We're adding a bigger robot to the catalogue: a floor-mounted six-axis industrial arm, sold with its own floor plate. The buyers are small machining and fabrication shops that want one arm to load a machine, turn round and stack pallets. It has to carry 50 kg and reach 2.15 m from its swing axis to the wrist centre. Our test weight has its centre 226 mm beyond the tool face and 73 mm off the tool axis, so rate it there. Plan on 300 a year.

The column should swing 180° each way with a mechanical stop at the end. I want a full turn each way on forearm roll and on the tool, and at least 100° each way on wrist bend. The three big axes should manage 110°/s and the wrist axes 200°/s, with repeatability within 0.1 mm. The tool face is ISO 9409-1-80-6-M8. The floor plate must fit in 1.3 x 0.95 m, and arm and plate together must stay under 1,000 kg. Customers move the arm with forks 100 wide and 40 thick. Expect dust, swarf and coolant splash.

The control cabinet exists already: 400 V servo drives, and two floor cables ending in size 16 heavy-duty hoods. Tools need an 8 mm air hose and eight signal wires, brought out somewhere on the upper arm. These shops do their own upkeep, so whatever needs greasing, adjusting or renewing must be within reach of ordinary hand tools. We're a casting and machining firm. We can hob gears, but we can't grind hardened teeth and we can't cut bevel gears.

---

**What 50 kg at 2.15 m asks**

The worst pose at rest is everything straight and level. I put the shoulder 150 mm ahead of the swing axis, with a 960 mm lower arm, a 190 mm elbow offset and a 1,020 mm forearm. That gives 150 + 960 + √(190² + 1,020²) = 2,148 mm. The load then hangs 2.42 m from the shoulder and alone asks 50 × 9.81 × 2.42 = 1,190 N m. With the arm's own weight I estimate 3,400 N m at the shoulder and 1,240 at the elbow. Bend and roll see 50 × 9.81 × 0.432 = 212 N m from the load, about 224 with the hand.

A spring balancer would relieve the shoulder, but it wants the room behind it where the swing motor stands. A 35 N m motor through 162:1 gives 35 × 162 × 0.85 = 4,820 N m at standstill, so gravity takes 71% of it and I leave the balancer out. The reducer's continuous 3,724 N m is the tighter limit. It leaves 324 N m, and each kilogram at the wrist costs about 20.

A parallel linkage would keep the elbow motor low, but its second bar limits how far the elbow folds. I choose a plain serial arm, with the lower arm on one side and the forearm in the middle plane. The forearm can then swing past the arm, and the elbow gets 270° of travel.

**A full turn with cables through the middle**

A swing motor on the axis would push the cables outside, where they must wrap round the column. I stand it 150 mm off the axis. A 22-tooth pinion drives a 98-tooth gear, module 2.5, on the hollow input of a 27:1 reducer, 120:1 in all. The wires rise through a 58 mm bore, 52 at the guides in its ends, and twist over 500 mm, which is 360° per metre at the end of travel.

A fixed stop can't allow ±180°. At 247 mm radius a 30 mm striker and two 64 mm buffers use up more than 35° of the circle. So the striker pushes a loose dog 10° each way along a curved slot in the base, and its buffers meet the slot's ends at ±182° of swing.

The buffers on the first three axes are sleeves of soft aluminium, crushed once and then renewed. At the shoulder the force rises to about 160 kN at 198 mm radius, or 32 kN m. That crash sizes the foundation: on anchors 912 × 700 apart, the worst corner sees 32 kN m / 4 × √(1/456² + 1/350²) = 29 kN. The same 32 kN m passes through the swing reducer's main bearing, which bears only 2 × 8.82 = 17.6 kN m for a moment. That is a miss: before release the shoulder needs softer buffers with more stroke, or the swing a larger bearing.

**Keeping the wrist free of wires**

Motors in the wrist would need cables across roll and bend, which a full turn each way would wear. They would also move 12.6 kg forward by nearly 1.2 m, about 146 N m more at the elbow. I put all three 4 N m motors behind the elbow, where they counterbalance the forearm.

Roll goes through a spur pair and a hollow 36:1 reducer. Bend and tool turn pass through it on a tube shaft with a centre shaft inside. Mitre gears and 15 mm toothed belts take them into the two cheeks of the wrist fork, and reducers of 63:1 and 31:1 sit at the joints. The price is many gears, and roll drags the other two axes, which the controller must correct.

| Axis | Rated N m | Load at rest | Speed | Motor rpm |
|---|---|---|---|---|
| Swing | 1,960 | none | 150°/s | 3,010 |
| Shoulder | 3,724 | 3,400 | 130°/s | 3,510 |
| Elbow | 1,600 | 1,240 | 150°/s | 3,025 |
| Roll | 305 | 224 | 230°/s | 3,680 |
| Bend | 268 | 224 | 250°/s | 4,590 |
| Tool | 125 | 36 | 350°/s | 2,380 |

The main motors may run at 4,000 rpm and the wrist motors at 5,000. The roll reducer is chosen for its bearings, not its torque. With the first three axes ramping together I estimate 2,710 N m of tilt on it, against 3,300 rated.

**Metal and how it is shaped**

Three hundred sets a year pay for sand-casting patterns but not for die-casting tools, and the hollow shapes need cores. Base, turret and lower arm are ductile iron. The lower arm is a box with 8 mm walls that swell to solid pads behind the stop lugs. Elbow housing, forearm and wrist fork are A356 aluminium, because a kilogram out there costs the shoulder 9 to 20 N m. The tilting body is ductile iron. Flat-sided castings mostly have 1.5° of draft and machined faces mostly 3 mm of stock, and both hubs of the lower arm are machined in one set-up so that the two axes stay parallel. The six large castings are too long to tumble, so their cut edges are broken 0.2 to 0.5 mm by hand before painting.

We can't grind hardened flanks, so the eight spur gears are hobbed last from 42CrMo4 that is already heat-treated, then nitrided. The six mitre gears are bought. The faster pair meets at 11.5 m/s and has lapped spiral teeth. Motors, cycloidal reducers, belts, bearings and seals are bought too. The reducers' own main bearings carry the joints, with one ball bearing added on the far side of the bend axis.

The floor plate is 30 mm S235. Brackets and the connector plate are laser-cut sheet, and the wrist cap and battery cover are printed nylon.

**Cables, assembly and upkeep**

The floor cables plug into two upright sockets on a plate at the rear of the base. The harness goes up through the swing axis, round the turret in a conduit, through the hollow lower arm and over the elbow to the upper motors. Air and signals come out on a bracket under the elbow. No wire passes the roll axis.

The turret is built up with its reducer and lowered onto the base. Then come the shoulder drive and lower arm, the elbow, and the forearm with its shafts. The wrist is built on the bench, and its three bearing cartridges are shimmed one at a time once it is on the forearm. The harness is drawn in from the elbow.

Belts lie behind two screwed covers, each with an eccentric roller for tension. Most grease plugs and drains are reached from outside, but the bend reducer's filling port lies under a belt cover, the roll reducer's drain behind a hole in the forearm's root, and the tool flange's drain behind the tool. The battery unplugs under its own cover. Reamed gauge holes in both links of every axis set the zero.

**Riding on the forks**

An arm that tips off the forks can crush someone, so it travels in one set pose and without a tool: swing and roll at zero, shoulder at -30°, elbow at 65° and bend at 55°. The lower arm then leans back, the tool face looks straight down, and the motor brakes hold it all without power.

| Part with what it carries | kg | mm ahead of the swing axis | mm above the sole |
|---|---|---|---|
| Base | 158 | -60 | 140 |
| Turret | 222 | 50 | 440 |
| Lower arm | 113 | -45 | 920 |
| Elbow | 72 | -275 | 1,480 |
| Forearm and wrist fork | 41 | 330 | 1,180 |
| Hand | 18 | 615 | 920 |

The centres are my estimates, and screws, bearings and small parts add some 15 kg. Together the centre of mass lies 2 mm ahead of the swing axis and 633 mm up, which is 437 mm above the forks. The base rests on them for at least 150 mm before and behind the axis, so it takes 148 / 437 = 0.34 g to rock the arm. Braking at 0.2 g with the mast 5° forward asks 0.2 + 0.09 = 0.29. Sideways the centre is about 40 mm off, of the 259 mm to the middle of each fork. If the arm does rock, the pockets are closed above and below and catch it after their 4 mm of play.

The wrist stands 710 mm out, so the forks come in from the front, with their heels at least 750 mm from the swing axis, and reach right through the base. That takes forks 1 m long, on a truck rated for 870 kg at 750 mm if the plate comes too.

**Check against the brief**

- Load and reach: load isn't shown yet. On the masses I estimate, every axis holds it at rest within its continuous rating, but the shoulder has only 9% to spare. The parts must be weighed and the sum redone; if it runs over, the arm must get lighter or the reducer larger. Reach is met at 2,148 mm, which rounds to 2.15 m.
- Speed: met for single moves, 130°/s at the slowest big axis and 230°/s at the slowest wrist axis. Loaded, swing and shoulder need an estimated 0.7 s to get there. Lifting at full reach and 130°/s takes 3,400 × 2.27 / 0.85 = 9.1 kW from a 7.5 kW motor, and even 110°/s takes 7.7. The motor's heating over a pallet cycle must be worked out, and a larger one fitted if it runs too hot; steady work at that pace is then to be tested.
- Travel: met, ±180° swing, ±360° roll and tool, ±120° bend. At the ends of the swing the cables are twisted about as far as such cables bear, so their life is to be tested. If it is short, they need a longer free run or a type that bears more twist.
- Repeatability: to be tested.
- Floor plate: met, 1,160 × 840 mm of 1,300 × 950.
- Mass: the sum over the pieces gives 640 kg for the arm, and the plate's 229 make it 869, which meets the 1,000 limit. To be weighed.
- Forks: they fit. The pockets are 118 × 44, so there is 9 mm each side and 4 mm of height. In its transport pose the arm's centre of mass lies over them, and by my estimate 0.34 g would rock it. If it tips it can crush someone, so how it rides, braked and tilted, is to be tested before release.
- Tool face, air and signals: met, with six M8 on an 80 mm circle, an 8 mm hose and eight wires.
- Cabinet plugs: the two housings are size 16B, but the cabinet's inserts and pin order are still to be asked for and matched.
- Dust and splash: shafts and connector plate have their seals, but the belt covers need a gasket that isn't in the model yet; to be tested with it.
- Upkeep with hand tools: to be tested on the first arm.

The weak spots are mine to watch. With all three big axes ramping, bend needs about 600 of its 670 N m peak, so the controller must keep to the ramps. In a rearward crash the lower arm clears the cable horn by only some 7 mm, and more buffer stroke would eat into that.

design.py (build123d, millimetres) builds the pieces and their assembly, and ends with product, the parts list, where each made piece names the folder of its shop programs. Part 1 of 4:

FILE: design.py
"""Six-axis floor-mounted industrial arm, 50 kg at 2.15 m, on its floor plate and with a test weight."""
import math
from collections import defaultdict, namedtuple
from functools import cache

from build123d import *

# ---------------------------------------------------------------- axes
# In each link's frame X points forward, Y along the bending axes (to the robot's left) and Z up.
PLATE_T = 30
SHOULDER_X, SHOULDER_Z = 150, 580
ARM_L = 960
ELBOW_OFFSET = 190
FOREARM_L = 1020
HAND_L = 200
SWING, LEAN, FOLD, BEND = 22.5, -17, 32, 75
SWING_RANGE, LEAN_RANGE, FOLD_RANGE, BEND_RANGE, TURN_RANGE = (-180, 180), (-90, 130), (-195, 75), (-120, 120), (-360, 360)
OVERRUN = 2  # degrees from the software limit to the buffer

BASE = Pos(0, 0, PLATE_T)
TURRET = BASE * Rot(0, 0, SWING - 90)
SHOULDER = Pos(SHOULDER_X, 0, SHOULDER_Z)
ARM = TURRET * SHOULDER * Rot(0, LEAN, 0)
ELBOW = ARM * Pos(0, 0, ARM_L) * Rot(0, FOLD, 0)
FOREARM = ELBOW * Pos(0, 0, ELBOW_OFFSET)
WRIST = FOREARM * Pos(FOREARM_L, 0, 0)
HAND = WRIST * Rot(0, BEND, 0)

# ---------------------------------------------------------------- shop standards
DRAFT = 1.5
STOCK = 3  # machining stock on castings
LEAD = 0.5  # lead-in chamfer
EDGE = 1  # chamfer round a milled face that lies open
# The six large castings are too long to tumble; their cut edges are broken 0.2 to 0.5 by hand before painting, and are drawn sharp
SLIP = 0.03  # clearance of a located fit, off the shaft
WIDE_SLIP = 0.04  # the same above 100 mm: an h7 spigot in an H7 bore, which is ground as no boring head is so wide
SEAL_LEAD = (0.7, 2)  # depth and length of the 20 degree lead-in for an O-ring or a lip seal, ISO 3601-2
TIGHT = 0.01  # a bearing's seat on its shaft, k5
GRIP = 0.02  # the seat of an outer ring that is pressed in, N6
FLOAT = 2  # the room behind a ring or hub that something else locates
Thread = namedtuple("Thread", "pitch core clear head sink socket")
METRIC = {3: Thread(0.5, 2.5, 3.4, 5.5, 6.5, 2.5), 4: Thread(0.7, 3.3, 4.5, 7, 8, 3), 5: Thread(0.8, 4.2, 5.5, 8.5, 10, 4),
          6: Thread(1, 5, 6.6, 10, 11, 5), 8: Thread(1.25, 6.8, 9, 13, 15, 6), 10: Thread(1.5, 8.5, 11, 16, 18, 8),
          12: Thread(1.75, 10.2, 13.5, 18, 20, 10), 14: Thread(2, 12, 15.5, 21, 24, 12), 16: Thread(2, 14, 17.5, 24, 26, 14),
          20: Thread(2.5, 17.5, 22, 30, 40, 17)}
Key = namedtuple("Key", "w h sunk hub length")  # DIN 6885 A, on the tube shaft in the low form of part 3; sunk: depth in the shaft; hub: depth in the hub
KEY_12, KEY_19, KEY_30, KEY_32 = Key(4, 4, 2.5, 1.8, 16), Key(6, 6, 3.5, 2.8, 22), Key(8, 5, 3.1, 2, 16), Key(10, 8, 5, 3.3, 45)
WAYS = {"+X": (1, 0, 0), "-X": (-1, 0, 0), "+Y": (0, 1, 0), "-Y": (0, -1, 0), "+Z": (0, 0, 1), "-Z": (0, 0, -1)}
STANDING = (Align.CENTER, Align.CENTER, Align.MIN)
OVER = Rot(180, 0, 0)


def facing(way, x=0, y=0, z=0):
    """A place whose own Z looks that way."""
    return Plane((x, y, z), x_dir=(0, 1, 0) if way[1] == "X" else (1, 0, 0), z_dir=WAYS[way]).location


def spigot(d):
    return d - (WIDE_SLIP if d > 100 else SLIP)


def up(height):
    return Pos(0, 0, height)


def spun(angle):
    return Rot(0, 0, angle)


def polar(radius, angle):
    return radius * math.cos(math.radians(angle)), radius * math.sin(math.radians(angle))


def ring(pcd, count, start=0):
    return tuple(polar(pcd / 2, start + 360 * k / count) for k in range(count))


def grouped(pcd):
    """Three groups of four, between the cranks of a reducer."""
    return tuple(polar(pcd / 2, middle + step) for middle in (90, 210, 330) for step in (-33, -11, 11, 33))


def horseshoe(pcd):
    """Fifteen places at 20 degrees; the gap lies under the arm's beam, and has the diamond pin."""
    return ring(pcd, 18, -50)[:15]


def corners(w, h):
    return ((w / 2, h / 2), (-w / 2, h / 2), (-w / 2, -h / 2), (w / 2, -h / 2))


CENTRE = ((0, 0),)

# Machined features. "at" lies on the finished face with its Z out of the metal; "over" is how far the cut reaches above it.
PAD_CORNER = 25
Pad = namedtuple("Pad", "name at w h over corner", defaults=[STOCK + 1, PAD_CORNER])  # milled, with the cutter's radius in the corners
Seat = namedtuple("Seat", "name at d depth cored over fit sealed", defaults=[0, False, False])  # round face or bore, opened from "cored"
Holes = namedtuple("Holes", "name at points d depth over tap pitch thread sink ream", defaults=[0, 0, 0, 0, 0, False])
Track = namedtuple("Track", "name at inner outer half setback over corner", defaults=[10])  # a milled slot in the shape of curved_bar
Bevel = namedtuple("Bevel", "name at plan size beyond", defaults=[EDGE, None])  # a milled chamfer round a face, or round what lies beyond that y
DRILL_POINT = 140


def tapped(name, at, points, size, thread, over=0):
    m = METRIC[size]
    return Holes(name, at, points, m.core, thread + math.ceil(3 * m.pitch), over, size, m.pitch, thread)


def cleared(name, at, points, size, depth, sunk=0):
    """Clearance holes; with "sunk", under a counterbore or spot face that reaches so far above the seat."""
    return Holes(name, at, points, METRIC[size].clear, depth + 1, sunk, sink=METRIC[size].sink * bool(sunk))


def spot_faced(name, at, points, d, over=STOCK + 1):
    return Holes(name, at, points, 0, 0, over, sink=d)


def reamed(name, at, points, d, depth):
    return Holes(name, at, points, d, depth, ream=True)


def grease_ports(at, points, depth, over=STOCK + 1):
    """M10x1 under a spot face."""
    return Holes("grease ports", at, points, 9, depth, over, 10, 1, 14, 18)


def drain_port(at, depth, over=2):
    """M12x1.5 for a taper plug; it is opened while grease is pumped in."""
    return Holes("drain port", at, CENTRE, 10.5, depth, over, 12, 1.5, 14)


def gauge_hole(at, d=6, depth=8):
    """Each axis has a reamed hole in both of its links; in the home pose the mastering gauge drops into the two"""
    return Holes("gauge hole", at, CENTRE, d, depth, 2)


def places(holes, frame=Pos()):
    return [frame * holes.at * Pos(x, y) for x, y in holes.points]


def half_section(points, radius=0):
    """A sketch on XZ from (diameter, z) corners, ready to revolve about Z."""
    with BuildSketch(Plane.XZ) as section:
        with BuildLine():
            Polyline([(d / 2, z) for d, z in points], close=True)
        make_face()
        if radius:
            fillet([v for v in section.vertices() if v.X > 0], radius)
    return section.sketch


def round_body(points, radius=0):
    with BuildPart() as body:
        revolve(half_section(points, radius), Axis.Z)
    return body.part


def removed(cut):
    """The solids that one machined feature takes away."""
    if isinstance(cut, Bevel):
        skirt, reach = (up(-2 * cut.size) * offset(cut.plan, k * cut.size, mode=Mode.PRIVATE) for k in (1, 2))
        with BuildPart() as rim:
            extrude(reach, 3 * cut.size)
            extrude(skirt, 3 * cut.size, taper=45, mode=Mode.SUBTRACT)
            if cut.beyond is not None:
                split(bisect_by=Plane.ZX.offset(cut.beyond))
        return [cut.at * rim.part]
    top = cut.over + 0.01
    if isinstance(cut, Pad):
        with BuildPart() as slab:
            with BuildSketch():
                RectangleRounded(cut.w, cut.h, cut.corner)
            extrude(amount=cut.over)
        return [cut.at * slab.part]
    if isinstance(cut, Track):
        with BuildPart() as slot:
            extrude(curved_bar(cut.inner, cut.outer, cut.half, cut.setback, cut.corner), cut.over)
        return [cut.at * slot.part]
    if isinstance(cut, Seat):
        deep, long = SEAL_LEAD if cut.sealed else (LEAD, LEAD)
        mouth = [(cut.d, -long), (cut.d + 2 * deep, 0), (cut.d + 2 * deep, top)] if cut.fit else [(cut.d, top)]
        return [cut.at * round_body([(0, -cut.depth), (cut.d, -cut.depth), *mouth, (0, top)])]
    if not cut.d:
        return [place * round_body([(0, 0), (cut.sink, 0), (cut.sink, top), (0, top)]) for place in places(cut)]
    drill, depth = (cut.d - 0.2, cut.depth + 2) if cut.ream else (cut.d, cut.depth)
    wide, length = (cut.d, cut.depth) if cut.ream else (cut.tap, cut.thread)
    outline = [(0, -depth - drill / 2 / math.tan(math.radians(DRILL_POINT / 2))), (drill, -depth)]
    outline += [(drill, -length), (wide, -length)] if wide else []
    outline += [(outline[-1][0], 0), (cut.sink, 0)] if cut.sink else []
    hole = round_body([*outline, (outline[-1][0], top), (0, top)])
    return [place * hole for place in places(cut)]


def machine(cuts):
    """Takes the machined features out of the part that is being built."""
    for cut in cuts:
        if not isinstance(cut, Holes):
            add(removed(cut), mode=Mode.SUBTRACT, clean=False)
    if holes := [solid for cut in cuts if isinstance(cut, Holes) for solid in removed(cut)]:
        add(holes, mode=Mode.SUBTRACT)


# A turned piece: from z = start, steps of (diameter, up to z) outside and inside; grooves are (diameter, from z, to z).
# Cones are (diameter, z, depth, length), for edges with a longer lead-in than LEAD.
Turned = namedtuple("Turned", "start outside inside grooves inner_grooves cones", defaults=[(), (), (), ()])


def contour(piece, steps, side):
    """The (diameter, z) corners of stepped diameters, each open edge with a lead-in; side is 1 outside and -1 inside."""
    def lead_in(d, z, way):
        deep, long = next((cone[2:] for cone in piece.cones if abs(cone[0] - d) < LEAD and cone[1] == z), (LEAD, LEAD))
        return [(d - side * 2 * deep, z), (d, z + way * long)][::way]

    points, low = [], piece.start
    for k, (d, high) in enumerate(steps):
        opens = d and (k == 0 or side * (d - steps[k - 1][0]) > 2 * LEAD)
        closes = d and (k == len(steps) - 1 or side * (d - steps[k + 1][0]) > 2 * LEAD)
        points += lead_in(d, low, 1) if opens else [(d, low)]
        points += lead_in(d, high, -1) if closes else [(d, high)]
        low = high
    return points


def turned_section(piece):
    inside = piece.inside or [(0, piece.outside[-1][1])]
    with BuildSketch(Plane.XZ) as section:
        Polygon([(d / 2, z) for d, z in contour(piece, piece.outside, 1) + contour(piece, inside, -1)[::-1]], align=None)
        for d, low, high in piece.grooves:
            with Locations((d / 2, low)):
                Rectangle(d, high - low, align=Align.MIN, mode=Mode.SUBTRACT)
        for d, low, high in piece.inner_grooves:
            with Locations((0, low)):
                Rectangle(d / 2, high - low, align=Align.MIN, mode=Mode.SUBTRACT)
    return section.sketch


def outline(points, radius=0):
    """A polygon on XY, its corners rounded by radius or by their own third number."""
    with BuildSketch() as shape:
        with BuildLine():
            Polyline([p[:2] for p in points], close=True)
        make_face()
        for x, y, *own in points:
            if own or radius:
                fillet(shape.vertices().sort_by_distance((x, y, 0))[0], own[0] if own else radius)
    return shape.sketch


def curved_bar(inner, outer, half, setback=0, corner=0):
    """A part of a ring about Z that lies across +Y. Its ends are parallel to the radii at "half" degrees to each side, and fall short of them by setback."""
    (a, b), (c, d) = (polar(r, 90 - half + math.degrees(math.asin(setback / r))) for r in (inner, outer))
    with BuildSketch() as bar:
        with BuildLine():
            Line((a, b), (c, d))
            ThreePointArc((c, d), (0, outer), (-c, d))
            Line((-c, d), (-a, b))
            ThreePointArc((-a, b), (0, inner), (a, b))
        make_face()
        if corner:
            fillet(bar.vertices(), corner)
    return bar.sketch


def drafted(sketch, at, ahead, behind=0, edge=0):
    """A prism that narrows both ways from the parting plane "at", with its end edges rounded."""
    with BuildPart() as prism:
        for way, length in ((1, ahead), (-1, behind)):
            if length:
                extrude(sketch if way > 0 else sketch.mirror(Plane.XY), length, dir=(0, 0, way), taper=DRAFT)
                if edge:
                    fillet(prism.faces().sort_by(Axis.Z)[-(way > 0)].edges(), edge)
    return at * prism.part


def lump(x0, x1, y0, y1, z0, z1, radius):
    """A cast block with all its edges rounded."""
    with BuildPart() as block:
        with Locations((x0, y0, z0)):
            Box(x1 - x0, y1 - y0, z1 - z0, align=Align.MIN)
        if radius:
            fillet(block.edges(), radius)
    return block.part


SIDE = facing("-Y")  # sketches on it read (x, z)

# ---------------------------------------------------------------- motors and reducers (bought)
# A motor's flange face is z = 0 and its shaft points to +Z.
Motor = namedtuple("Motor", "size length flange pilot pilot_h pcd screw shaft shaft_l end_screw key key_z oring cord plug torque grams")
MAIN_MOTOR = Motor(160, 295, 16, 130, 3.5, 165, 10, 32, 58, 12, KEY_32, 31, 138, 2, 26, 35, 25000)  # flange FF165 and shaft to IEC 60072, end thread to DIN 332-2
ELBOW_MOTOR = MAIN_MOTOR._replace(length=275, torque=20, grams=18000)
WRIST_MOTOR = Motor(80, 190, 8, 70, 3, 90, 5, 19, 35, 6, KEY_19, 19, 72, 1.5, 19, 4, 4200)

# A reducer's output points to +Z
Reducer = namedtuple("Reducer", "body rim back flange end carrier out bore case_screw case_holes out_screw out_holes ratio grams")
J1 = Reducer(300, 346, -16, 24, 86, 260, 96, 117, 12, ring(324, 12, 15), 14, ring(205, 12, 15), 27, 52000)
J2 = Reducer(246, 290, -43, 25, 45, 206, 57, 49, 12, ring(268, 16), 16, horseshoe(160), 162, 40000)
J3 = Reducer(196, 238, -38, 22, 43, 160, 55, 49, 10, ring(218, 12, 15), 12, horseshoe(122), 121, 20000)
J4 = Reducer(196, 228, -15, 18, 44, 168, 50, 67, 8, ring(212, 12, 15), 10, grouped(112), 36, 16000)
J5 = Reducer(116, 140, -8, 12, 46, 96, 55, 25, 6, ring(128, 12, 15), 8, ring(68, 10), 63, 4900)
J6 = Reducer(86, 110, -7, 62, 62, 76, 66, 25, 5, ring(98, 8, 22.5), 6, ring(64, 6, 15), 31, 3800)
CARRIER_DOWELS, DOWEL_PROUD = {J2: ((0, -80),), J3: ((0, -61),)}, 10
GREASE_WAYS = {J1: (16, ring(152, 3, 90)), J2: (16, ring(88, 3, 270)), J3: (8, ring(68, 3, 90)),
               J4: (12, ring(108, 3, 30)), J5: (8, ring(44, 2, 90))}  # the openings beside the cranks, through which grease crosses a carrier
J4_ROOM, J4_LID_T = 3, 1.6  # the grease gathers between the J4 carrier's far face and the lid of its case, and leaves by a drain there
J4_DRAIN = drain_port(facing("+Y", 0, J4.body / 2 - 0.5, J4.back + 3.5), 12)
SLEEVE_SCREWS = {J1: (6, ring(102, 6)), J4: (5, ring(54, 4, 45))}  # where the wheels sit on the hollow inputs

# ---------------------------------------------------------------- gears, all
# The spur gears are hobbed last, from bar of 30 HRC, so that no quench warps them; the shop can't grind hardened flanks
# The flanks bear 420 MPa at rated torque and 660 at peak, of 760 that they may for life. They are gas-nitrided against wear
Spur = namedtuple("Spur", "module teeth low high")
BACKLASH = 0.06
J1_PINION_TEETH, J1_WHEEL_TEETH = Spur(2.5, 22, 124, 150), Spur(2.5, 98, 0, 24)
J4_PINION_TEETH, J4_WHEEL_TEETH = Spur(1.5, 24, 76, 92), Spur(1.5, 64, 42, 58)
J5_PINION_TEETH, J5_WHEEL_TEETH = Spur(1.5, 32, 48, 64), Spur(1.5, 56, 14, 30)  # on its way in, the pinion clears the J6 wheel by 1.5
J6_PINION_TEETH, J6_WHEEL_TEETH = Spur(1.5, 38, 26, 42), Spur(1.5, 50, -8, 8)


def tip(gear):
    return gear.module * (gear.teeth + 2)


def centres(a, b):
    return a.module * (a.teeth + b.teeth) / 2


def in_mesh(pinion, wheel, bearing):
    """The pinion's angle when it stands at that bearing from a wheel with a tooth on X."""
    return bearing + 180 + (180 + bearing * wheel.teeth) / pinion.teeth


# ---------------------------------------------------------------- end stops
# A buffer is a sleeve of soft aluminium that is upset at 115 MPa, and is renewed after a crash. At full speed, reach and load,
# J1 brings 2500 J to the long one (30 mm, 115 kN), J2 1900 J to the large one (15.5 mm, 160 kN), and J3 550 J to the small one (11.5 mm, 57 kN).
LUG_W, BUFFER_H, BUFFER_FOOT, LARGE_BUFFER_D, SMALL_BUFFER_D = 56, 40, 6, 36, 26
LONG_BUFFER_D, LONG_BUFFER_H = 30, 64
# J1 turns through 360 degrees, so its stop trails: the turret's striker pushes a dog along a slot in the base, until a buffer meets the slot's end.
# The slot is curved about J1, so striker and nose lie flat on each other through the whole stroke: 588 mm2, 195 MPa at 115 kN.
# The blow lands 37 above the buffer's axis and lifts the dog's tail with 35 kN: 200 MPa in the keeper, and 32 kN on each of its two middle screws.
STRIKER_W, STRIKER_R, STRIKER_EDGE = 30, 255, 3
DOG_R0, DOG_R1, DOG_H, DOG_PLAY, DOG_NOSE_H, DOG_BUFFER_R = 224, 274, 37.5, 0.5, 66, 247
DOG_NOSE_ARC, DOG_BUFFER_ARC = 8, 21  # degrees from the dog's middle to that of the striker as it pushes, and to that of a buffer
DOG_TRAVEL = DOG_NOSE_ARC + OVERRUN
KEEPER_R0, KEEPER_R1, KEEPER_ARC, KEEPER_T = STRIKER_R + 3, 312, 28, 15
KEEPER_SCREWS = tuple(polar(287, 90 + angle) for angle in (-24, -5, 5, 24))


def stop_boss(side, radius, y0, y1):
    """It carries a buffer at that radius, beside the lug's place on +Z, and runs out into its drum."""
    near, top = LUG_W / 2 + BUFFER_H, radius + 22
    points = [(near, top), (near + 32, top), (near + 70, radius - 55), (near + 45, radius - 125), (near, radius - 90)]
    with BuildPart() as boss:
        extrude(facing("-Y", y=y1) * outline([(side * x, z) for x, z in points[::-side]]), y1 - y0, dir=(0, -1, 0))
        fillet(boss.edges(), 4)
    return boss.part


def buffer_seat(side, radius, y):
    return facing("-X" if side > 0 else "+X", side * (LUG_W / 2 + BUFFER_H), y, radius)


# ---------------------------------------------------------------- floor plate and base
PLATE_W, PLATE_D = 1160, 840
PLATE_EDGE = 1.5  # the chamfer on the upper edge, wider than a flame cut strays
ANCHORS = corners(912, 700)
BASE_W, BASE_D, BASE_H, FOOT_T, BASE_WALL = 690, 430, 210, 30, 10
BASE_BOLTS = corners(610, 376)
BASE_DOWELS, DOWEL_POSITION = ((240, -196), (-240, 196)), 0.1  # a round dowel and a diamond pin, and the zone in which each of their holes lies
NECK_D, NECK_Z, WELL_D = 380, 240, 356
WELL_UNDER, WELL_FLOOR = 128, 150
POCKET_X, POCKET_Z, POCKET_W, POCKET_H = 259, 174, 118, 44
SNOUT_W, SNOUT_H, SNOUT_Y = 390, 150, 330  # connector box at the rear
PANEL = facing("+Y", 0, SNOUT_Y, 78)
PANEL_W, PANEL_H, WINDOW_W = 346, 132, 304
GASKET_T, GASKET_GAP, GASKET_W = 3, 2, 6  # closed-cell NBR foam, squeezed by a third when the plate or cover beside it seats
PANEL_LAND = (PANEL_W - 2 * GASKET_W, PANEL_H - 2 * GASKET_W)
PANEL_SCREWS = tuple((x, y) for x in (-163, -56, 29, 163) for y in (-56, 56))
WEEP_X, WEEP_W, WEEP_H = 110, 24, 4  # two notches in the sole drain the base to the rear
SOCKETS, SOCKET_CUTOUT, SOCKET_SCREWS = ((72, 0), (-14, 0)), (36, 86), corners(32, 103)  # heavy-duty housings of size 16B, upright; their inserts pass with 0.5 a side, and their hoods are 58 across the pegs
SOCKET_HOLES = [(x + u, y + v) for x, y in SOCKETS for u, v in SOCKET_SCREWS]
BOX_XY, BOX_SCREWS = (-106, 0), ((0, 53), (0, -53))  # the battery cover on the connector plate
TUBE_D, TUBE_RING_Z, TUBE_SCREWS = 65, 144, ring(84, 4, 45)
CLAMP_SCREWS = ((0, 19), (0, -19))
BRACKET_SCREWS = ((-20, 14), (-20, -14))
CLAMP_H = 32
STOP_Z = 226  # the top of the J1 stop's block
DOG_AT, KEEPER_AT = up(STOP_Z - DOG_H - DOG_PLAY), up(STOP_Z)
J1_GAUGE = polar(209, -30)
WELL_MIDDLE = (WELL_UNDER + WELL_FLOOR) / 2

PLATE_ANCHORS = cleared("anchor holes", up(PLATE_T), ANCHORS, 20, PLATE_T)
PLATE_CUTS = [PLATE_ANCHORS, tapped("base threads", up(PLATE_T), BASE_BOLTS, 20, PLATE_T + 6), Holes("dowel holes", up(PLATE_T), BASE_DOWELS, 12, 14)]


def make_floor_plate():
    with BuildPart() as plate:
        with BuildSketch():
            RectangleRounded(PLATE_W, PLATE_D, 6)
        extrude(amount=PLATE_T)
        chamfer(plate.edges().group_by(Axis.Z)[-1], PLATE_EDGE)
        machine(PLATE_CUTS)
    return plate.part


def stop_block_plan(front, inset):
    x, rear = SNOUT_W / 2 - 2 - inset, KEEPER_R1 + 10 - inset
    return outline([(x, front, 20), (x, rear, 80 - inset), (-x, rear, 80 - inset), (-x, front, 20)])


BASE_FEET = cleared("foot bolts", up(FOOT_T - 2), BASE_BOLTS, 20, FOOT_T, sunk=4)
BASE_CARRIER = cleared("J1 carrier screws", facing("-Z", z=WELL_UNDER), J1.out_holes, J1.out_screw, WELL_FLOOR - WELL_UNDER + 5)
BASE_PANEL = tapped("panel threads", PANEL, PANEL_SCREWS, 5, 12)
BASE_EARTH = tapped("earth thread", facing("-Z", 70, 115, WELL_UNDER), CENTRE, 4, 11)  # on a face that stays bare
SITE_EARTH = tapped("outer earth thread", up(FOOT_T - 2), ((250, 197),), 8, 14, 4)._replace(sink=18)  # bare too
BASE_DRAIN = drain_port(facing("-Y", 0, 8 - BASE_D / 2, WELL_MIDDLE), 137)  # from under the J1 reducer
BASE_CUTS = [
    Pad("sole", facing("-Z", y=61), BASE_W + 30, 580, 2 * STOCK),
    Seat("underside of the well", facing("-Z", z=WELL_UNDER), 360, 0, 58, STOCK + 1),
    Seat("cable tube pilot", facing("-Z", z=WELL_UNDER), TUBE_D + 1, 28, 58, fit=True, sealed=True),
    BASE_CARRIER,
    tapped("cable tube threads", facing("-Z", z=WELL_UNDER), TUBE_SCREWS, 5, 12),
    BASE_EARTH,
    *[Pad("drain notch", facing("-Z", side * WEEP_X, SNOUT_Y - 6, WEEP_H), WEEP_W, 50, WEEP_H + STOCK + 1, 10) for side in (-1, 1)],
    Holes("dowel holes", facing("-Z"), [(x, -y) for x, y in BASE_DOWELS], 12, 15),
    Seat("floor of the well", up(WELL_FLOOR + 4), 280, 0, 58, STOCK),
    Seat("J1 carrier pilot", up(WELL_FLOOR + 4), J1.carrier, 4, 58, fit=True),
    BASE_FEET, SITE_EARTH, BASE_DRAIN,
    Holes("drain way", up(WELL_FLOOR), [(x, -y) for x, y in GREASE_WAYS[J1][1][:1]], 9, WELL_FLOOR - WELL_MIDDLE),
    gauge_hole(spun(-90) * Pos(*J1_GAUGE, BASE_H), 8, 12),
    Pad("keeper face", Pos(0, DOG_R1, STOP_Z), SNOUT_W + 50, 120),
    Track("slot for the stop dog", DOG_AT, DOG_R0 - DOG_PLAY / 2, DOG_R1 + DOG_PLAY / 2, DOG_BUFFER_ARC + DOG_TRAVEL, -LONG_BUFFER_H / 2, DOG_H + DOG_PLAY + STOCK + 1),
    Bevel("edge of the keeper face", KEEPER_AT, stop_block_plan(0, (STOP_Z + STOCK) * math.tan(math.radians(DRAFT))), beyond=DOG_R0 - 4),
    tapped("keeper threads", KEEPER_AT, KEEPER_SCREWS, 12, 24),
    Pad("panel face", PANEL, SNOUT_W + 40, SNOUT_H + 40, 7),
    *[Pad("rebate for the gasket", PANEL * Pos(side * x, side * y, -GASKET_GAP), w, h, GASKET_GAP + 0.5, 10) for side in (-1, 1)
      for x, y, w, h in ((0, PANEL_LAND[1] / 2 + 15, SNOUT_W + 30, 30), (PANEL_LAND[0] / 2 + 18, 0, 36, SNOUT_H + 10))],
    Holes("room for the battery cover's screws", PANEL * Pos(*BOX_XY), BOX_SCREWS, 5, 3),
    Holes("room for the sockets' screws", PANEL, SOCKET_HOLES, 5, 3),
    BASE_PANEL]


def base_plan(inset):
    x, waist, belly = BASE_W / 2 - 2 - inset, 146 - inset, BASE_D / 2 - 4 - inset
    return outline([(x, waist, 40 - inset), (100, belly, 300), (-100, belly, 300), (-x, waist, 40 - inset),
                    (-x, -waist, 40 - inset), (-100, -belly, 300), (100, -belly, 300), (x, -waist, 40 - inset)])


def fork_pockets():
    with BuildPart() as pockets:
        with BuildSketch(Plane.XZ):
            with Locations((POCKET_X, POCKET_Z), (-POCKET_X, POCKET_Z)):
                RectangleRounded(POCKET_W, POCKET_H, 10)
        extrude(amount=BASE_D / 2, both=True)
    return pockets.part


@cache
def base_skin():
    with BuildPart() as skin:
        add(drafted(outline(corners(BASE_W, BASE_D), 24), up(-STOCK), FOOT_T + STOCK, edge=4))
        add(drafted(base_plan(0), up(-STOCK), BASE_H + STOCK, edge=10))
        add(drafted(outline(corners(SNOUT_W, 200), 12), Pos(0, SNOUT_Y - 94, -STOCK), SNOUT_H + STOCK, edge=5))
        add(drafted(stop_block_plan(130, 0), up(-STOCK), STOP_Z + 2 * STOCK, edge=3))  # the J1 stop's block
        revolve(half_section([(0, 200), (NECK_D + 24, 200), (NECK_D + 24, BASE_H - 1), (NECK_D + 2, BASE_H + 8), (NECK_D, NECK_Z), (0, NECK_Z)], 3), Axis.Z)
    return skin.part


@cache
def base_room():
    """The hollow under the deck and in the connector box, open below and to the rear"""
    with BuildPart() as room:
        add(drafted(base_plan(BASE_WALL), up(-40), BASE_H - BASE_WALL + 40, edge=5))
        add(lump(-SNOUT_W / 2 + 14, SNOUT_W / 2 - 14, 120, SNOUT_Y - 18, -40, SNOUT_H - BASE_WALL, 5))
        add(lump(-WINDOW_W / 2, WINDOW_W / 2, 250, SNOUT_Y + 50, 33, 123, 8))
        add(round_body([(0, WELL_UNDER - STOCK), (NECK_D + 36, WELL_UNDER - STOCK), (NECK_D + 36, 150), (NECK_D, 165), (NECK_D, NECK_Z), (0, NECK_Z)], 5), mode=Mode.SUBTRACT)
        add(lump(-BASE_W, BASE_W, -BASE_D, BASE_D, POCKET_Z - POCKET_H / 2 - 9, NECK_Z, 0), mode=Mode.SUBTRACT)
        add(drafted(stop_block_plan(DOG_R0 - 6, 16), up(100), STOP_Z - DOG_H - 114, edge=8))
    return room.part


def base_well():
    """The pit in which the J1 reducer turns"""
    return round_body([(0, 110), (58, 110), (58, WELL_FLOOR + 6), (WELL_D, WELL_FLOOR + 6), (WELL_D + 6, NECK_Z + 30), (0, NECK_Z + 30)], 4)


def make_base():
    with BuildPart() as base:
        add(base_skin())
        for hollow in (base_room(), base_well(), fork_pockets()):
            add(hollow, mode=Mode.SUBTRACT)
        machine(BASE_CUTS)
    return base.part


DOG_SEATS = [spun(-side * DOG_BUFFER_ARC) * facing(way, -side * LONG_BUFFER_H / 2, DOG_BUFFER_R, DOG_H / 2) for way, side in (("-X", -1), ("+X", 1))]
DOG_THREADS = [tapped("buffer thread", at, CENTRE, 8, 16) for at in DOG_SEATS]


def dog_plans():
    """The outlines of the dog's body and of its nose."""
    return curved_bar(DOG_R0, DOG_R1, DOG_BUFFER_ARC, LONG_BUFFER_H / 2), curved_bar(DOG_R0, STRIKER_R - STRIKER_EDGE, DOG_NOSE_ARC, STRIKER_W / 2)


def make_stop_dog():
    with BuildPart() as dog:
        for plan, height in zip(dog_plans(), (DOG_H, DOG_NOSE_H)):
            extrude(plan, height)
        machine(DOG_THREADS)
    return dog.part


def make_dog_keeper():
    with BuildPart() as keeper:
        with BuildSketch():
            add(curved_bar(KEEPER_R0, KEEPER_R1, KEEPER_ARC, corner=8))
            with Locations(*KEEPER_SCREWS):
                Circle(METRIC[12].clear / 2, mode=Mode.SUBTRACT)
        extrude(amount=KEEPER_T)
    return keeper.part


# ---------------------------------------------------------------- turret
DISC_D, DECK_Z, VANE_Z = 480, 326, 233
TURRET_SEAT = WELL_FLOOR + J1.out
J1_BEARING = 210  # where the motor stands, in degrees round the axis
J1_MOTOR_XY = polar(centres(J1_PINION_TEETH, J1_WHEEL_TEETH), J1_BEARING)
J1_MOTOR_Z, J1_MOTOR_SKEW = 420, -25
J1_MOTOR_AT = Pos(*J1_MOTOR_XY, J1_MOTOR_Z) * spun(J1_MOTOR_SKEW)
J1_WHEEL_Z, J1_BALL_Z = 270, 298
DRUM_D, DRUM_Y0, DRUM_Y1, RECESS_D = 338, -10, 142, 308
J2_MOTOR_Y, J2_SEAT_Y = 20, 95
HOOD_AT, HOOD_R = (64, 8, 680), 104
SKIRT_X, SKIRT_Z, ARCH_X, ARCH_Y, ARCH_Z = 100, 688, 124, -44, 730  # the step in the cowl's skirt, and the arch in its front
HORN_AT = facing("+Y", 95, DRUM_Y1, 370) * spun(180)
HORN_W, HORN_H, HORN_L, HORN_TIP, HORN_FOOT, HORN_SCREWS = 54, 68, 214, 90, 124, ((-50, 0), (50, 0))
J2_BUFFER_Y, J2_BUFFER_R = 123, 198
J2_STOPS = {side: SHOULDER * Rot(0, limit + side * OVERRUN, 0) for side, limit in zip((-1, 1), LEAN_RANGE)}
J2_BUFFERS = [at * buffer_seat(side, J2_BUFFER_R, J2_BUFFER_Y) for side, at in J2_STOPS.items()]
J1_STEADY = 66  # from the motor's face to the bearing on its pinion
RIM_CLAMP = Pos(222, 96, 290) * spun(90)
TURRET_BRACKET, TURRET_BRACKET_SCREWS = facing("-Y", 28, J2_MOTOR_Y, 590) * spun(180), ((-20, -6), (-20, 42))  # behind the J2 motor


def shoulder(way, y):
    return facing(way, SHOULDER_X, y, SHOULDER_Z)


TURRET_J1_GREASE = grease_ports(up(DECK_Z + 26), (polar(115, 150), polar(115, 275)), 54)
TURRET_J2_GREASE = grease_ports(shoulder("-Y", J2_MOTOR_Y), ((0, -102), (102, 0)), 32)
RIM_CLAMP_SCREWS = cleared("clamp screws", RIM_CLAMP * OVER * up(20), CLAMP_SCREWS, 6, 20, sunk=18)
TURRET_CUTS = [
    Seat("zero vane", facing("-Z", z=VANE_Z), 2 * STRIKER_R + 6, 0, 390, STOCK + 1),
    Pad("notch in the vane", facing("-Z", *polar(209, -17), VANE_Z + 6), 56, 30, 10, 10),
    gauge_hole(facing("-Z", *J1_GAUGE, VANE_Z), 8, 60), gauge_hole(facing("-X", SHOULDER_X + 3 - DRUM_D / 2, 126, SHOULDER_Z)),
    Seat("J1 case face", facing("-Z", z=TURRET_SEAT), 372, 0, 290, STOCK + 1),
    Seat("J1 case pilot", facing("-Z", z=TURRET_SEAT), J1.body, 2 - J1.back, 262, fit=True, sealed=True),
    Seat("centre boss", facing("-Z", z=J1_BALL_Z), 136, 0, 70, STOCK + 1),
    Seat("6816 seat", facing("-Z", z=J1_BALL_Z), 100, 10 + FLOAT, 70, fit=True),  # the reducer locates the centre gear
    Seat("lip seal seat", facing("-Z", z=J1_BALL_Z + 12), 85, 10, 70, fit=True),
    tapped("J1 case threads", facing("-Z", z=TURRET_SEAT), J1.case_holes, J1.case_screw, 25),
    RIM_CLAMP_SCREWS,
    Seat("J1 motor face", J1_MOTOR_AT, 212, 0, 88, STOCK + 1),
    Seat("J1 motor pilot", J1_MOTOR_AT, MAIN_MOTOR.pilot, 5, 88, fit=True),
    Seat("mouth of the 6910 seat", J1_MOTOR_AT * up(2 - J1_STEADY), 86, 0, 62, STOCK + 1),
    Seat("6910 seat", J1_MOTOR_AT * up(2 - J1_STEADY), 72, 16, 62, fit=True),
    tapped("J1 motor threads", J1_MOTOR_AT, ring(MAIN_MOTOR.pcd, 4, 45), MAIN_MOTOR.screw, 22),
    TURRET_J1_GREASE,
    Pad("J2 motor face", shoulder("-Y", J2_MOTOR_Y) * Pos(-21, 0), 210, 168),
    tapped("bracket threads", TURRET_BRACKET, TURRET_BRACKET_SCREWS, 6, 12),
    Seat("J2 motor pilot", shoulder("-Y", J2_MOTOR_Y), MAIN_MOTOR.pilot, 5, 110, fit=True),
    tapped("J2 motor threads", shoulder("-Y", J2_MOTOR_Y), ring(MAIN_MOTOR.pcd, 4, 45), MAIN_MOTOR.screw, 16),
    TURRET_J2_GREASE,
    Seat("drum rim", shoulder("+Y", DRUM_Y1), DRUM_D + 2, 0, 286, STOCK + 1),
    Pad("horn face", HORN_AT, HORN_FOOT + 24, HORN_H + 16),
    tapped("horn threads", HORN_AT, HORN_SCREWS, 8, 16),
    Seat("J2 flange seat", shoulder("+Y", DRUM_Y1), J2.rim + 6, DRUM_Y1 - J2_SEAT_Y, 236),
    Seat("J2 case pilot", shoulder("+Y", J2_SEAT_Y), J2.body, 2 - J2.back, 230, fit=True, sealed=True),
    *[tapped("buffer thread", at, CENTRE, 8, 16) for at in J2_BUFFERS],
    tapped("J2 case threads", shoulder("+Y", J2_SEAT_Y), J2.case_holes, J2.case_screw, 24)]


def cowl(radius, skirt):
    with BuildPart() as dome:
        with Locations(HOOD_AT):
            Sphere(radius, arc_size1=skirt, rotation=(0, 0, 60), align=None)
    return dome.part


@cache
def turret_skin():
    with BuildPart() as skin:
        # disc with its rim and deck, and the zero vane with the J1 striker under the front
        revolve(half_section([(0, TURRET_SEAT - STOCK), (362, TURRET_SEAT - STOCK), (368, 250), (420, 252), (DISC_D - 4, 263), (DISC_D, 280),
                              (410, 291), (396, DECK_Z - 6), (330, DECK_Z), (0, DECK_Z)], 3), Axis.Z)
        revolve(spun(-37) * half_section([(404, 230), (432, 230), (440, 268), (400, 268)], 3), Axis.Z, 54)
        add(lump(208, STRIKER_R, -STRIKER_W / 2, STRIKER_W / 2, VANE_Z - 2.5, 277, STRIKER_EDGE))
        add(RIM_CLAMP * lump(-18, 18, -33, 50, -24, 0, 4))
        with Locations(places(TURRET_J1_GREASE)):
            add(round_body([(0, -32), (32, -32), (28, 2), (0, 2)], 3))
        # J1 motor pedestal
        with Locations(J1_MOTOR_AT):
            add(round_body([(0, -135), (128, -135), (124, -104), (114, -92), (112, -34), (140, -12), (0, -12)], 4))
            add(drafted(outline(corners(162, 162), 22), up(-17), 17 + STOCK))
        # shoulder drum on its leg and rear gusset
        with Locations(shoulder("+Y", 0)):
            add(round_body([(0, DRUM_Y0), (DRUM_D, DRUM_Y0), (DRUM_D - 6, DRUM_Y1 + STOCK), (0, DRUM_Y1 + STOCK)], 4))
        add(drafted(outline([(48, 296, 6), (160, 296, 6), (196, 362, 90), (288, 492, 6), (48, 560, 6)]), facing("-Y", y=64), 71, 74, edge=8))
        add(drafted(outline([(-128, 300), (100, 300), (100, 530), (-14, 530)], 6), facing("-Y", y=118), 18, 18, edge=7))
        # cowl over the motor, with the boss on its crown
        add(cowl(HOOD_R, -6))
        with Locations(Pos(HOOD_AT) * Pos(22, 6, HOOD_R)):
            add(round_body([(0, -9), (28, -9), (24, 3), (0, 3)], 2))
        # pad for the cable horn
        add(HORN_AT * lump(-HORN_FOOT / 2, HORN_FOOT / 2, -HORN_H / 2, HORN_H / 2, -30, STOCK, 5))
        # J2 stop bosses
        for side, at in J2_STOPS.items():
            add(at * stop_boss(side, J2_BUFFER_R, J2_BUFFER_Y - 21, J2_BUFFER_Y + 21))
    return skin.part


@cache
def turret_rooms():
    """J1 gear chamber, motor recess with the hollows of leg and cowl, and J2 reducer chamber."""
    with BuildPart() as gears:
        revolve(half_section([(0, 200), (J1.body - 6, 200), (J1.body - 6, 261), (264, 261), (260, 306), (130, 306), (126, J1_BALL_Z - STOCK),
                              (72, J1_BALL_Z - STOCK), (72, 350), (0, 350)], 3), Axis.Z)
        with Locations(J1_MOTOR_AT):
            add(round_body([(0, -159), (66, -159), (66, 5 - J1_STEADY), (92, 5 - J1_STEADY), (92, 36), (0, 36)], 3))
    with BuildPart() as recess:
        with Locations(shoulder("-Y", J2_MOTOR_Y - STOCK)):
            add(round_body([(0, 0), (RECESS_D - 2, 0), (RECESS_D, 32), (0, 32)], 3))
        add(cowl(HOOD_R + 1, -6.5).split(Plane.YZ.offset(SKIRT_X), Keep.BOTTOM), mode=Mode.SUBTRACT)
        add(cowl(HOOD_R - 9, -12))
        add(lump(-60, SKIRT_X, -110, DRUM_Y0 - 2, SKIRT_Z - 26, SKIRT_Z, 4))
        extrude(facing("+X", ARCH_X) * outline([(ARCH_Y, 662), (J2_MOTOR_Y, 662), (J2_MOTOR_Y, ARCH_Z), (ARCH_Y + 6, ARCH_Z, 26)]), 50)
        add(lump(-100, 400, J2_MOTOR_Y - STOCK, 200, 400, 900, 0), mode=Mode.SUBTRACT)
    leg = drafted(outline([(64, -338), (64, -410), (196, -398), (162, -338)], 12), facing("+Y", y=-30), 144, edge=6)
    chamber = shoulder("+Y", 0) * round_body([(0, 0), (112, 0), (112, 46), (J2.body - 8, 46), (J2.body - 6, J2_SEAT_Y + STOCK),
                                              (J2.rim - 2, J2_SEAT_Y + STOCK), (J2.rim, 170), (0, 170)], 3)
    return gears.part, recess.part, leg, chamber


def make_turret():
    with BuildPart() as turret:
        add(turret_skin())
        for room in turret_rooms():
            add(room, mode=Mode.SUBTRACT)
        machine(TURRET_CUTS)
    return turret.part


HORN_HOLES = cleared("horn screws", up(12), HORN_SCREWS, 8, 12, sunk=5)
HORN_CUTS = [Pad("foot", OVER, HORN_FOOT + 24, HORN_H + 28, STOCK + 2), HORN_HOLES]


@cache
def horn_casting():
    """The horn keeps the conduit off the arm's hub; it stands on its foot and curls toward +Y."""
    half = HORN_H / 2
    with BuildPart() as horn:
        add(drafted(outline([(-half, -2, 15), (half, -2, 15), (half, HORN_L - 38, 38), (HORN_TIP, HORN_L - 38, 17), (HORN_TIP, HORN_L, 17), (-half, HORN_L, 100)]),
                    facing("+X"), HORN_W / 2, HORN_W / 2, edge=12))
        add(drafted(outline(corners(HORN_H + 4, 20), 6), facing("+X", z=5), HORN_FOOT / 2, HORN_FOOT / 2, edge=3))
    return horn.part


def make_cable_horn():
    with BuildPart() as horn:
        add(horn_casting())
        machine(HORN_CUTS)
    return horn.part


# ---------------------------------------------------------------- lower arm
ARM_WALL = 8
# Behind the stop lugs of J2 and J3 the wall swells inward, from side to side
LUG_PADS = ([(160, 90), (186, 90), (212, 155, 60), (230, 240, 60), (220, 300), (160, 300)],
            [(180, 680), (228, 680), (240, 745, 60), (222, 830, 60), (198, 880), (180, 880)])
# height above J2, depth from front to back, inner face, outer face
ARM_ROWS = [(80, 208, 153, 376), (200, 202, 192, 392), (320, 194, 228, 392), (440, 188, 235, 384),
            (555, 182, 233, 372), (670, 178, 227, 358), (785, 178, 208, 343), (895, 184, 171, 330)]
Hub = namedtuple("Hub", "z d face web outer reducer")
LOW_HUB = Hub(0, 324, DRUM_Y1 + 4, 174, 250, J2)
ELBOW_Y0, ELBOW_Y1, J3_SEAT_Y = 50, 160, 115
TOP_HUB = Hub(ARM_L, 270, ELBOW_Y1 + 4, 188, 250, J3)
HUB_PILOT = 6
J3_BUFFER_Y, J3_BUFFER_R = 145, 186
CORE_HOLES, CORE_HOLE_D = (380, 647), 38


def hub_screws(hub):
    """By friction they hold 18,500 N m at J2 and 7500 at J3, twice the drives' peaks; the pilot centres the arm, and a diamond pin clocks it."""
    return cleared("carrier screws", facing("+Y", 0, hub.web, hub.z) * spun(180 * bool(hub.z)), hub.reducer.out_holes, hub.reducer.out_screw, hub.web - hub.face, sunk=4)


def hub_dowel(hub):
    return Holes("dowel hole", facing("-Y", 0, hub.face + HUB_PILOT, hub.z) * spun(180 * (not hub.z)), CARRIER_DOWELS[hub.reducer], 12, DOWEL_PROUD + 1)


def hub_drain(hub):
    """Grease goes in beside the motor, crosses the reducer, and leaves through the hub over the carrier's uppermost way"""
    floor, way = hub.web + 2, GREASE_WAYS[hub.reducer][1][0]
    return drain_port(facing("+Y", 0, floor, hub.z) * spun(180 * bool(hub.z)) * Pos(*way), floor - hub.face)


ARM_CLAMPS = [facing("-Y", 0, 358, 100) * spun(90), facing("-Y", 0, 312, 875) * spun(90)]  # inside both mouths of the beam
ARM_CLAMP_SCREWS = [cleared("clamp screws", at * OVER * up(20), CLAMP_SCREWS, 6, 20, sunk=6) for at in ARM_CLAMPS]
ARM_GAUGES = [facing("-X", 4 - hub.d / 2, hub.web - 2, hub.z) for hub in (LOW_HUB, TOP_HUB)]
ARM_CUTS = [
    *[Seat("hub face", facing("-Y", 0, hub.face, hub.z), hub.d + 8, 0, 0, STOCK + 1) for hub in (LOW_HUB, TOP_HUB)],
    *[Seat("carrier pilot", facing("-Y", 0, hub.face, hub.z), hub.reducer.carrier, HUB_PILOT, 0, fit=True) for hub in (LOW_HUB, TOP_HUB)],
    hub_screws(LOW_HUB), hub_screws(TOP_HUB), hub_dowel(LOW_HUB), hub_dowel(TOP_HUB), hub_drain(LOW_HUB), hub_drain(TOP_HUB), *ARM_CLAMP_SCREWS,
    *[spot_faced("gauge pad", at, CENTRE, 46, 10) for at in ARM_GAUGES], *map(gauge_hole, ARM_GAUGES)]


def arm_section(z, depth, inner, outer, wall):
    """A box section whose side faces are ridged along the parting."""
    x, y0, y1 = depth / 2 - wall, inner + wall, outer - wall
    return up(z) * outline([(x, y0), (x, y1), (0, y1 + 3, 600), (-x, y1), (-x, y0), (0, y0 - 3, 600)], 16 - wall)


def arm_beam(wall=0):
    rows = [(z + wall / 2 * ((z == ARM_ROWS[-1][0]) - (z == ARM_ROWS[0][0])), *rest) for z, *rest in ARM_ROWS]
    with BuildPart() as beam:
        loft([arm_section(*row, wall) for row in rows])
    return beam.part


@cache
def arm_skin():
    with BuildPart() as skin:
        add(arm_beam())
        for hub in (LOW_HUB, TOP_HUB):
            with Locations(facing("+Y", 0, 0, hub.z) * spun(90)):
                add(round_body([(0, hub.face - STOCK), (hub.d, hub.face - STOCK), (hub.d - 6, hub.outer), (0, hub.outer)], 5))
        # stop lugs
        half = LUG_W / 2
        add(drafted(outline([(103, 177), (151, 177), (151, 148), (186, 148), (215, 250), (150, 238), (103, 219)], 8), facing("+X"), half, half, edge=3))
        add(drafted(outline([(130, 748), (224, 748), (206, 840), (167, 840), (167, 821, 4), (130, 812)], 8), facing("+X"), half, half, edge=3))
    return skin.part


@cache
def arm_room():
    """The cable way through the beam, and the core holes in its inner wall."""
    with BuildPart() as room:
        add(arm_beam(ARM_WALL))
        for hub in (LOW_HUB, TOP_HUB):
            with Locations(facing("+Y", 0, 0, hub.z) * spun(90)):
                Cylinder(hub.d / 2 - 8, hub.web + 14, align=STANDING, mode=Mode.SUBTRACT)
        with Locations(ARM_CLAMPS):
            add(lump(-17, 17, -32, 32, -22, 0, 3), mode=Mode.SUBTRACT)
        for pad in LUG_PADS:
            extrude(facing("+X") * outline(pad), ARM_ROWS[0][1] / 2, both=True, taper=-DRAFT, mode=Mode.SUBTRACT)
        with Locations([facing("+Y", 0, 190, z) for z in CORE_HOLES]):
            Cylinder(CORE_HOLE_D / 2, 70, align=STANDING)
    return room.part


def hub_dish(hub):
    with BuildPart() as dish:
        with Locations(facing("+Y", 0, 0, hub.z) * spun(90)):
            add(round_body([(0, hub.web + 2), (hub.d - 34, hub.web + 2), (hub.d - 28, hub.outer + 40), (0, hub.outer + 40)], 8))
        add(lump(-200, 200, 0, 400, ARM_ROWS[0][0] - 3, ARM_ROWS[-1][0] + 3, 0), mode=Mode.SUBTRACT)
    return dish.part


def make_lower_arm():
    with BuildPart() as arm:
        add(arm_skin())
        for room in (arm_room(), hub_dish(LOW_HUB), hub_dish(TOP_HUB)):
            add(room, mode=Mode.SUBTRACT)
        machine(ARM_CUTS)
    return arm.part


# ---------------------------------------------------------------- elbow housing and motor plate
ELBOW_D, BARREL_D, BARREL_X0, BARREL_X1 = 280, 256, 92, 172
CASE_W, CASE_Z0, CASE_Z1, CASE_X = 184, -94, 108, -46  # the gear case, about the forearm's axis
MOTOR_PLATE_T = 24
GEAR_X = CASE_X + 10  # the middle of the rearmost wheel
WRIST_MOTOR_X = CASE_X - MOTOR_PLATE_T
CHAMBER_R, BULKHEAD_X, FOREARM_X0 = 68, 107, 175
J4_SEAT_X = FOREARM_X0 - J4.out

WRIST_BEARINGS = (90, 225, 315)  # where the J4, J5 and J6 motors stand round the forearm's axis
WRIST_MOTOR_YZ = [polar(centres(J4_PINION_TEETH, J4_WHEEL_TEETH), a) for a in WRIST_BEARINGS]
CASE_SCREWS = ((58, 88), (-50, 88), (76, 16), (-76, 16), (0, -82))
CASE_DOWELS = ((62, 52), (-62, 52))  # a round dowel and a diamond pin
J4_STEADY = 97  # from the motor's face to the bearing on the tip of its pinion
J4_STEADY_AT = facing("-X", WRIST_MOTOR_X + J4_STEADY, 0, ELBOW_OFFSET + WRIST_MOTOR_YZ[0][1])
J3_STOPS = {-side: Rot(0, 180 - limit - side * OVERRUN, 0) for side, limit in zip((-1, 1), FOLD_RANGE)}
J3_BUFFERS = [at * buffer_seat(side, J3_BUFFER_R, J3_BUFFER_Y) for side, at in J3_STOPS.items()]


def roll_axis(way, x):
    return facing(way, x, 0, ELBOW_OFFSET)


def from_behind(points):
    return [(y, -z) for y, z in points]


ELBOW_CARRIER = spot_faced("J4 carrier screws", roll_axis("-X", BULKHEAD_X), J4.out_holes, 19)
ELBOW_J3_GREASE = grease_ports(facing("-Y", y=ELBOW_Y0), ((-91, 0), (91, -12), (12, -91)), 28)
# The J4 filling goes in at the rear port; the front port drains the gear case, and with that shut the grease goes on through the reducer to its drain.
ELBOW_J4_GREASE = grease_ports(facing("-Y", 0, -CASE_W / 2 + 1, ELBOW_OFFSET), ((-10, -14), (60, -62)), 28, 2)
SERVICE_SCREWS = tapped("service bracket threads", facing("-Y", 0, ELBOW_Y0, -150), ((-9, 0), (9, 0)), 6, 12)
SERVICE_CLIP = tapped("clip thread", facing("-X", 2 - ELBOW_D / 2, ELBOW_Y0 + 16), CENTRE, 6, 13, STOCK)._replace(sink=20)
ELBOW_CUTS = [
    Pad("J3 motor face", facing("-Y", 0, ELBOW_Y0, -58), 168, 284),
    Seat("J3 motor pilot", facing("-Y", y=ELBOW_Y0), ELBOW_MOTOR.pilot, 5, 110, fit=True),
    tapped("J3 motor threads", facing("-Y", y=ELBOW_Y0), ring(ELBOW_MOTOR.pcd, 4, 45), ELBOW_MOTOR.screw, 17),
    ELBOW_J3_GREASE, ELBOW_J4_GREASE, SERVICE_SCREWS, SERVICE_CLIP,
    Seat("drum rim", facing("+Y", y=ELBOW_Y1), ELBOW_D + 2, 0, 234, STOCK + 1),
    Seat("J3 flange seat", facing("+Y", y=ELBOW_Y1), J3.rim + 6, ELBOW_Y1 - J3_SEAT_Y, 186),
    Seat("J3 case pilot", facing("+Y", y=J3_SEAT_Y), J3.body, 1 - J3.back, 110, fit=True, sealed=True),
    tapped("J3 case threads", facing("+Y", y=J3_SEAT_Y), J3.case_holes, J3.case_screw, 21),
    Pad("relief for the J6 motor", facing("-X", CASE_X, CASE_W / 2 - 46, ELBOW_OFFSET - 62), 112, 70, 64),
    Pad("motor plate face", facing("-X", CASE_X, 0, ELBOW_OFFSET + 17), CASE_W + 20, 228),
    tapped("motor plate threads", roll_axis("-X", CASE_X), from_behind(CASE_SCREWS), 6, 16),
    reamed("dowel holes", roll_axis("-X", CASE_X), from_behind(CASE_DOWELS), 6, 10),
    Seat("face of the web", J4_STEADY_AT, 42, 0, 0, STOCK + 1),
    Seat("6902 seat", J4_STEADY_AT, 28, 16, 0, fit=True),
    ELBOW_CARRIER,
    Seat("bulkhead", roll_axis("+X", J4_SEAT_X + 3), J4.body + 10, 0, 70, STOCK + 1),
    Seat("J4 carrier pilot", roll_axis("+X", J4_SEAT_X + 3), J4.carrier, 3, 70, fit=True),
    Holes("grease ways to J4", roll_axis("+X", J4_SEAT_X), from_behind(GREASE_WAYS[J4][1]), GREASE_WAYS[J4][0], 23),
    cleared("J4 carrier screws", roll_axis("+X", J4_SEAT_X), from_behind(J4.out_holes), J4.out_screw, 22)]
ELBOW_JIG = [*[tapped("buffer thread", at, CENTRE, 8, 16) for at in J3_BUFFERS],
             gauge_hole(facing("-X", 3 - ELBOW_D / 2, ELBOW_Y1 - 16)), gauge_hole(Pos(BARREL_X1 - 16, 0, ELBOW_OFFSET + BARREL_D / 2))]


def case_outline(seen=1):
    """From the front, or with -1 from behind."""
    points = [(CASE_W / 2, CASE_Z0, 18), (CASE_W / 2, CASE_Z1, 44), (-66, CASE_Z1, 24), (-CASE_W / 2, 0, 60), (-CASE_W / 2, CASE_Z0, 18)]
    return outline([(y, seen * z, radius) for y, z, radius in points[::seen]])


@cache
def elbow_skin():
    with BuildPart() as skin:
        with Locations(roll_axis("+X", 0) * spun(90)):
            add(round_body([(0, BARREL_X0), (BARREL_D - 36, BARREL_X0), (BARREL_D, BARREL_X0 + 30), (BARREL_D, BARREL_X1), (0, BARREL_X1)], 7))
        extrude(roll_axis("+X", CASE_X - STOCK) * case_outline(), BARREL_X0 + 30 - CASE_X)
        with Locations(facing("+Y") * spun(90)):
            add(round_body([(0, ELBOW_Y0 - STOCK), (ELBOW_D, ELBOW_Y0 - STOCK), (ELBOW_D - 6, ELBOW_Y1 + STOCK), (0, ELBOW_Y1 + STOCK)], 5))
        # web from the drum to the barrel, and the ear for the service bracket
        add(drafted(outline([(90, -30), (134, -30), (164, 130), (90, 130)], 12), facing("-Y", y=84), 30, 30, edge=8))
        add(drafted(outline([(-70, -110, 6), (0, -182, 30), (70, -110, 6)]), facing("-Y", y=ELBOW_Y0 + 14), 14 + STOCK))
        # J3 stop bosses
        for side, at in J3_STOPS.items():
            add(at * stop_boss(side, J3_BUFFER_R, 80 if side > 0 else 112, ELBOW_Y1 + 1 + (side > 0)))
    return skin.part


@cache
def elbow_rooms():
    """Gear chamber with the J4 reducer's pit, and the J3 reducer chamber"""
    with BuildPart() as gears:
        with BuildSketch(roll_axis("+X", CASE_X - 40)) as chamber:
            Circle(CHAMBER_R)
            for yz, radius in zip(WRIST_MOTOR_YZ, (30, 36, 36)):
                with Locations(yz):
                    Circle(radius)
        extrude(amount=BULKHEAD_X - 2 - CASE_X + 40)
        # the web that holds the J4 pinion's bearing
        with BuildSketch(roll_axis("+X", WRIST_MOTOR_X + J4_STEADY - 2)):
            with Locations(WRIST_MOTOR_YZ[0]):
                Circle(34)
            Circle(CHAMBER_R + 1, mode=Mode.SUBTRACT)
            with Locations(WRIST_MOTOR_YZ[0]):
                Circle(19.5)
        extrude(amount=15, mode=Mode.SUBTRACT)
        with Locations(roll_axis("+X", 0)):
            add(round_body([(0, 90), (72, 90), (72, J4_SEAT_X + 5), (J4.rim + 5, J4_SEAT_X + 5), (J4.rim + 9, BARREL_X1 + 40), (0, BARREL_X1 + 40)], 3))
    reducer = facing("+Y") * round_body([(0, 20), (112, 20), (112, 78), (J3.body - 8, 78), (J3.body - 6, J3_SEAT_Y + STOCK),
                                         (J3.rim - 2, J3_SEAT_Y + STOCK), (J3.rim, 200), (0, 200)], 3)
    return gears.part, reducer


def make_elbow_housing():
    with BuildPart() as housing:
        add(elbow_skin())
        for room in elbow_rooms():
            add(room, mode=Mode.SUBTRACT)
        machine(ELBOW_CUTS + ELBOW_JIG)
    return housing.part


# The motor plate lies on XY with its motor side up.
# Its joint face, the J4 wheel's seat, the nose's flange and the wrist cap close grease chambers on a bead of flange sealant, which isn't drawn
MOTOR_SIDE = up(MOTOR_PLATE_T)
MOTOR_PLATE_SCREWS = cleared("fixing screws", up(MOTOR_PLATE_T - 7), from_behind(CASE_SCREWS), 6, MOTOR_PLATE_T - 7, sunk=7)
ELBOW_BRACKET = facing("+X", CASE_W / 2, -22, MOTOR_PLATE_T / 2)  # on the plate's left edge
ELBOW_BRACKET_SCREWS = ((-14, 0), (24, 0))
MOTOR_PLATE_CUTS = [
    *[Seat("motor pilot", MOTOR_SIDE * Pos(*xy), WRIST_MOTOR.pilot, MOTOR_PLATE_T + 0.5, 0, fit=True) for xy in from_behind(WRIST_MOTOR_YZ)],
    tapped("motor threads", MOTOR_SIDE, [(x + u, y + v) for x, y in from_behind(WRIST_MOTOR_YZ) for u, v in ring(WRIST_MOTOR.pcd, 4, 45)], 5, 14),
    MOTOR_PLATE_SCREWS,
    Seat("6000 seat", OVER, 26, 14 + FLOAT, 0, fit=True),  # the bearing floats as the forearm warms
    reamed("dowel holes", OVER, CASE_DOWELS, 6, 11),
    tapped("bracket threads", ELBOW_BRACKET, ELBOW_BRACKET_SCREWS, 6, 11)]


def make_motor_plate():
    with BuildPart() as plate:
        extrude(case_outline(-1), MOTOR_PLATE_T)
        machine(MOTOR_PLATE_CUTS)
    return plate.part


# ---------------------------------------------------------------- forearm, built along Z with z as the distance from J3
NECK_X = -335  # the joint with the wrist, from the wrist centre
FOREARM_X1 = FOREARM_L + NECK_X
ROOT_D, ROOT_T, COLLAR_D, COLLAR_T = J4.rim + 2, 31, 168, 16
COLLAR_SCREWS, COLLAR_DOWEL = ring(150, 8, 22.5), ((75, 0),)
NOSE_D, NOSE_PILOT, NOSE_SCREWS = 112, 84, ring(100, 4, 45)
# The heads stand on a turned ring, as no counterbore of the shop reaches down the length of the forearm
FOREARM_ROOT = cleared("J4 case screws", up(FOREARM_X0 + ROOT_T), J4.case_holes, J4.case_screw, ROOT_T)
FOREARM_COLLAR = cleared("wrist screws", facing("-Z", z=FOREARM_X1 - COLLAR_T + 2), COLLAR_SCREWS, 8, COLLAR_T)
SCREW_SEATS, SEAT_STOCK = [(FOREARM_ROOT.at, ROOT_D, J4.body + 1), (FOREARM_COLLAR.at, COLLAR_D, 135)], 10  # turned rings: place, outer and inner diameter
FOREARM_CUTS = [
    Seat("root face", facing("-Z", z=FOREARM_X0), ROOT_D + 8, 0, 174, STOCK + 1),
    Seat("J4 case pilot", facing("-Z", z=FOREARM_X0), J4.body, J4_ROOM + 2 - J4.back, 150, fit=True),
    FOREARM_COLLAR,
    Seat("wrist face", up(FOREARM_X1), COLLAR_D + 8, 0, 76, STOCK + 1),
    Seat("nose pilot", up(FOREARM_X1), NOSE_PILOT, 8, 76, fit=True),
    tapped("nose threads", up(FOREARM_X1), NOSE_SCREWS, 5, 12),
    reamed("dowel hole", up(FOREARM_X1), COLLAR_DOWEL, 6, 10),
    FOREARM_ROOT]
FOREARM_JIG = [gauge_hole(facing("+Y", 0, ROOT_D / 2, FOREARM_X0 + 15)),
               Holes("way to the J4 drain", facing("-Y", 0, -ROOT_D / 2, FOREARM_X0 - J4_DRAIN.at.position.Z), CENTRE, 13, 19, 2)]


def forearm_skin():
    return round_body([(0, FOREARM_X0 - STOCK), (ROOT_D, FOREARM_X0 - STOCK), (ROOT_D, 209), (J4.body, 212), (158, 232), (146, 264), (132, 480),
                       (124, 645), (130, FOREARM_X1 - COLLAR_T - 1), (COLLAR_D, FOREARM_X1 - COLLAR_T), (COLLAR_D, FOREARM_X1 + STOCK), (0, FOREARM_X1 + STOCK)], 4)


def forearm_room():
    """The bore for the two wrist shafts"""
    return round_body([(0, 120), (J4.body - 8, 122), (J4.body - 8, 192), (168, 192), (138, 224), (130, 264), (116, 480), (108, 635),
                       (78, 662), (78, 738), (0, 740)], 3)
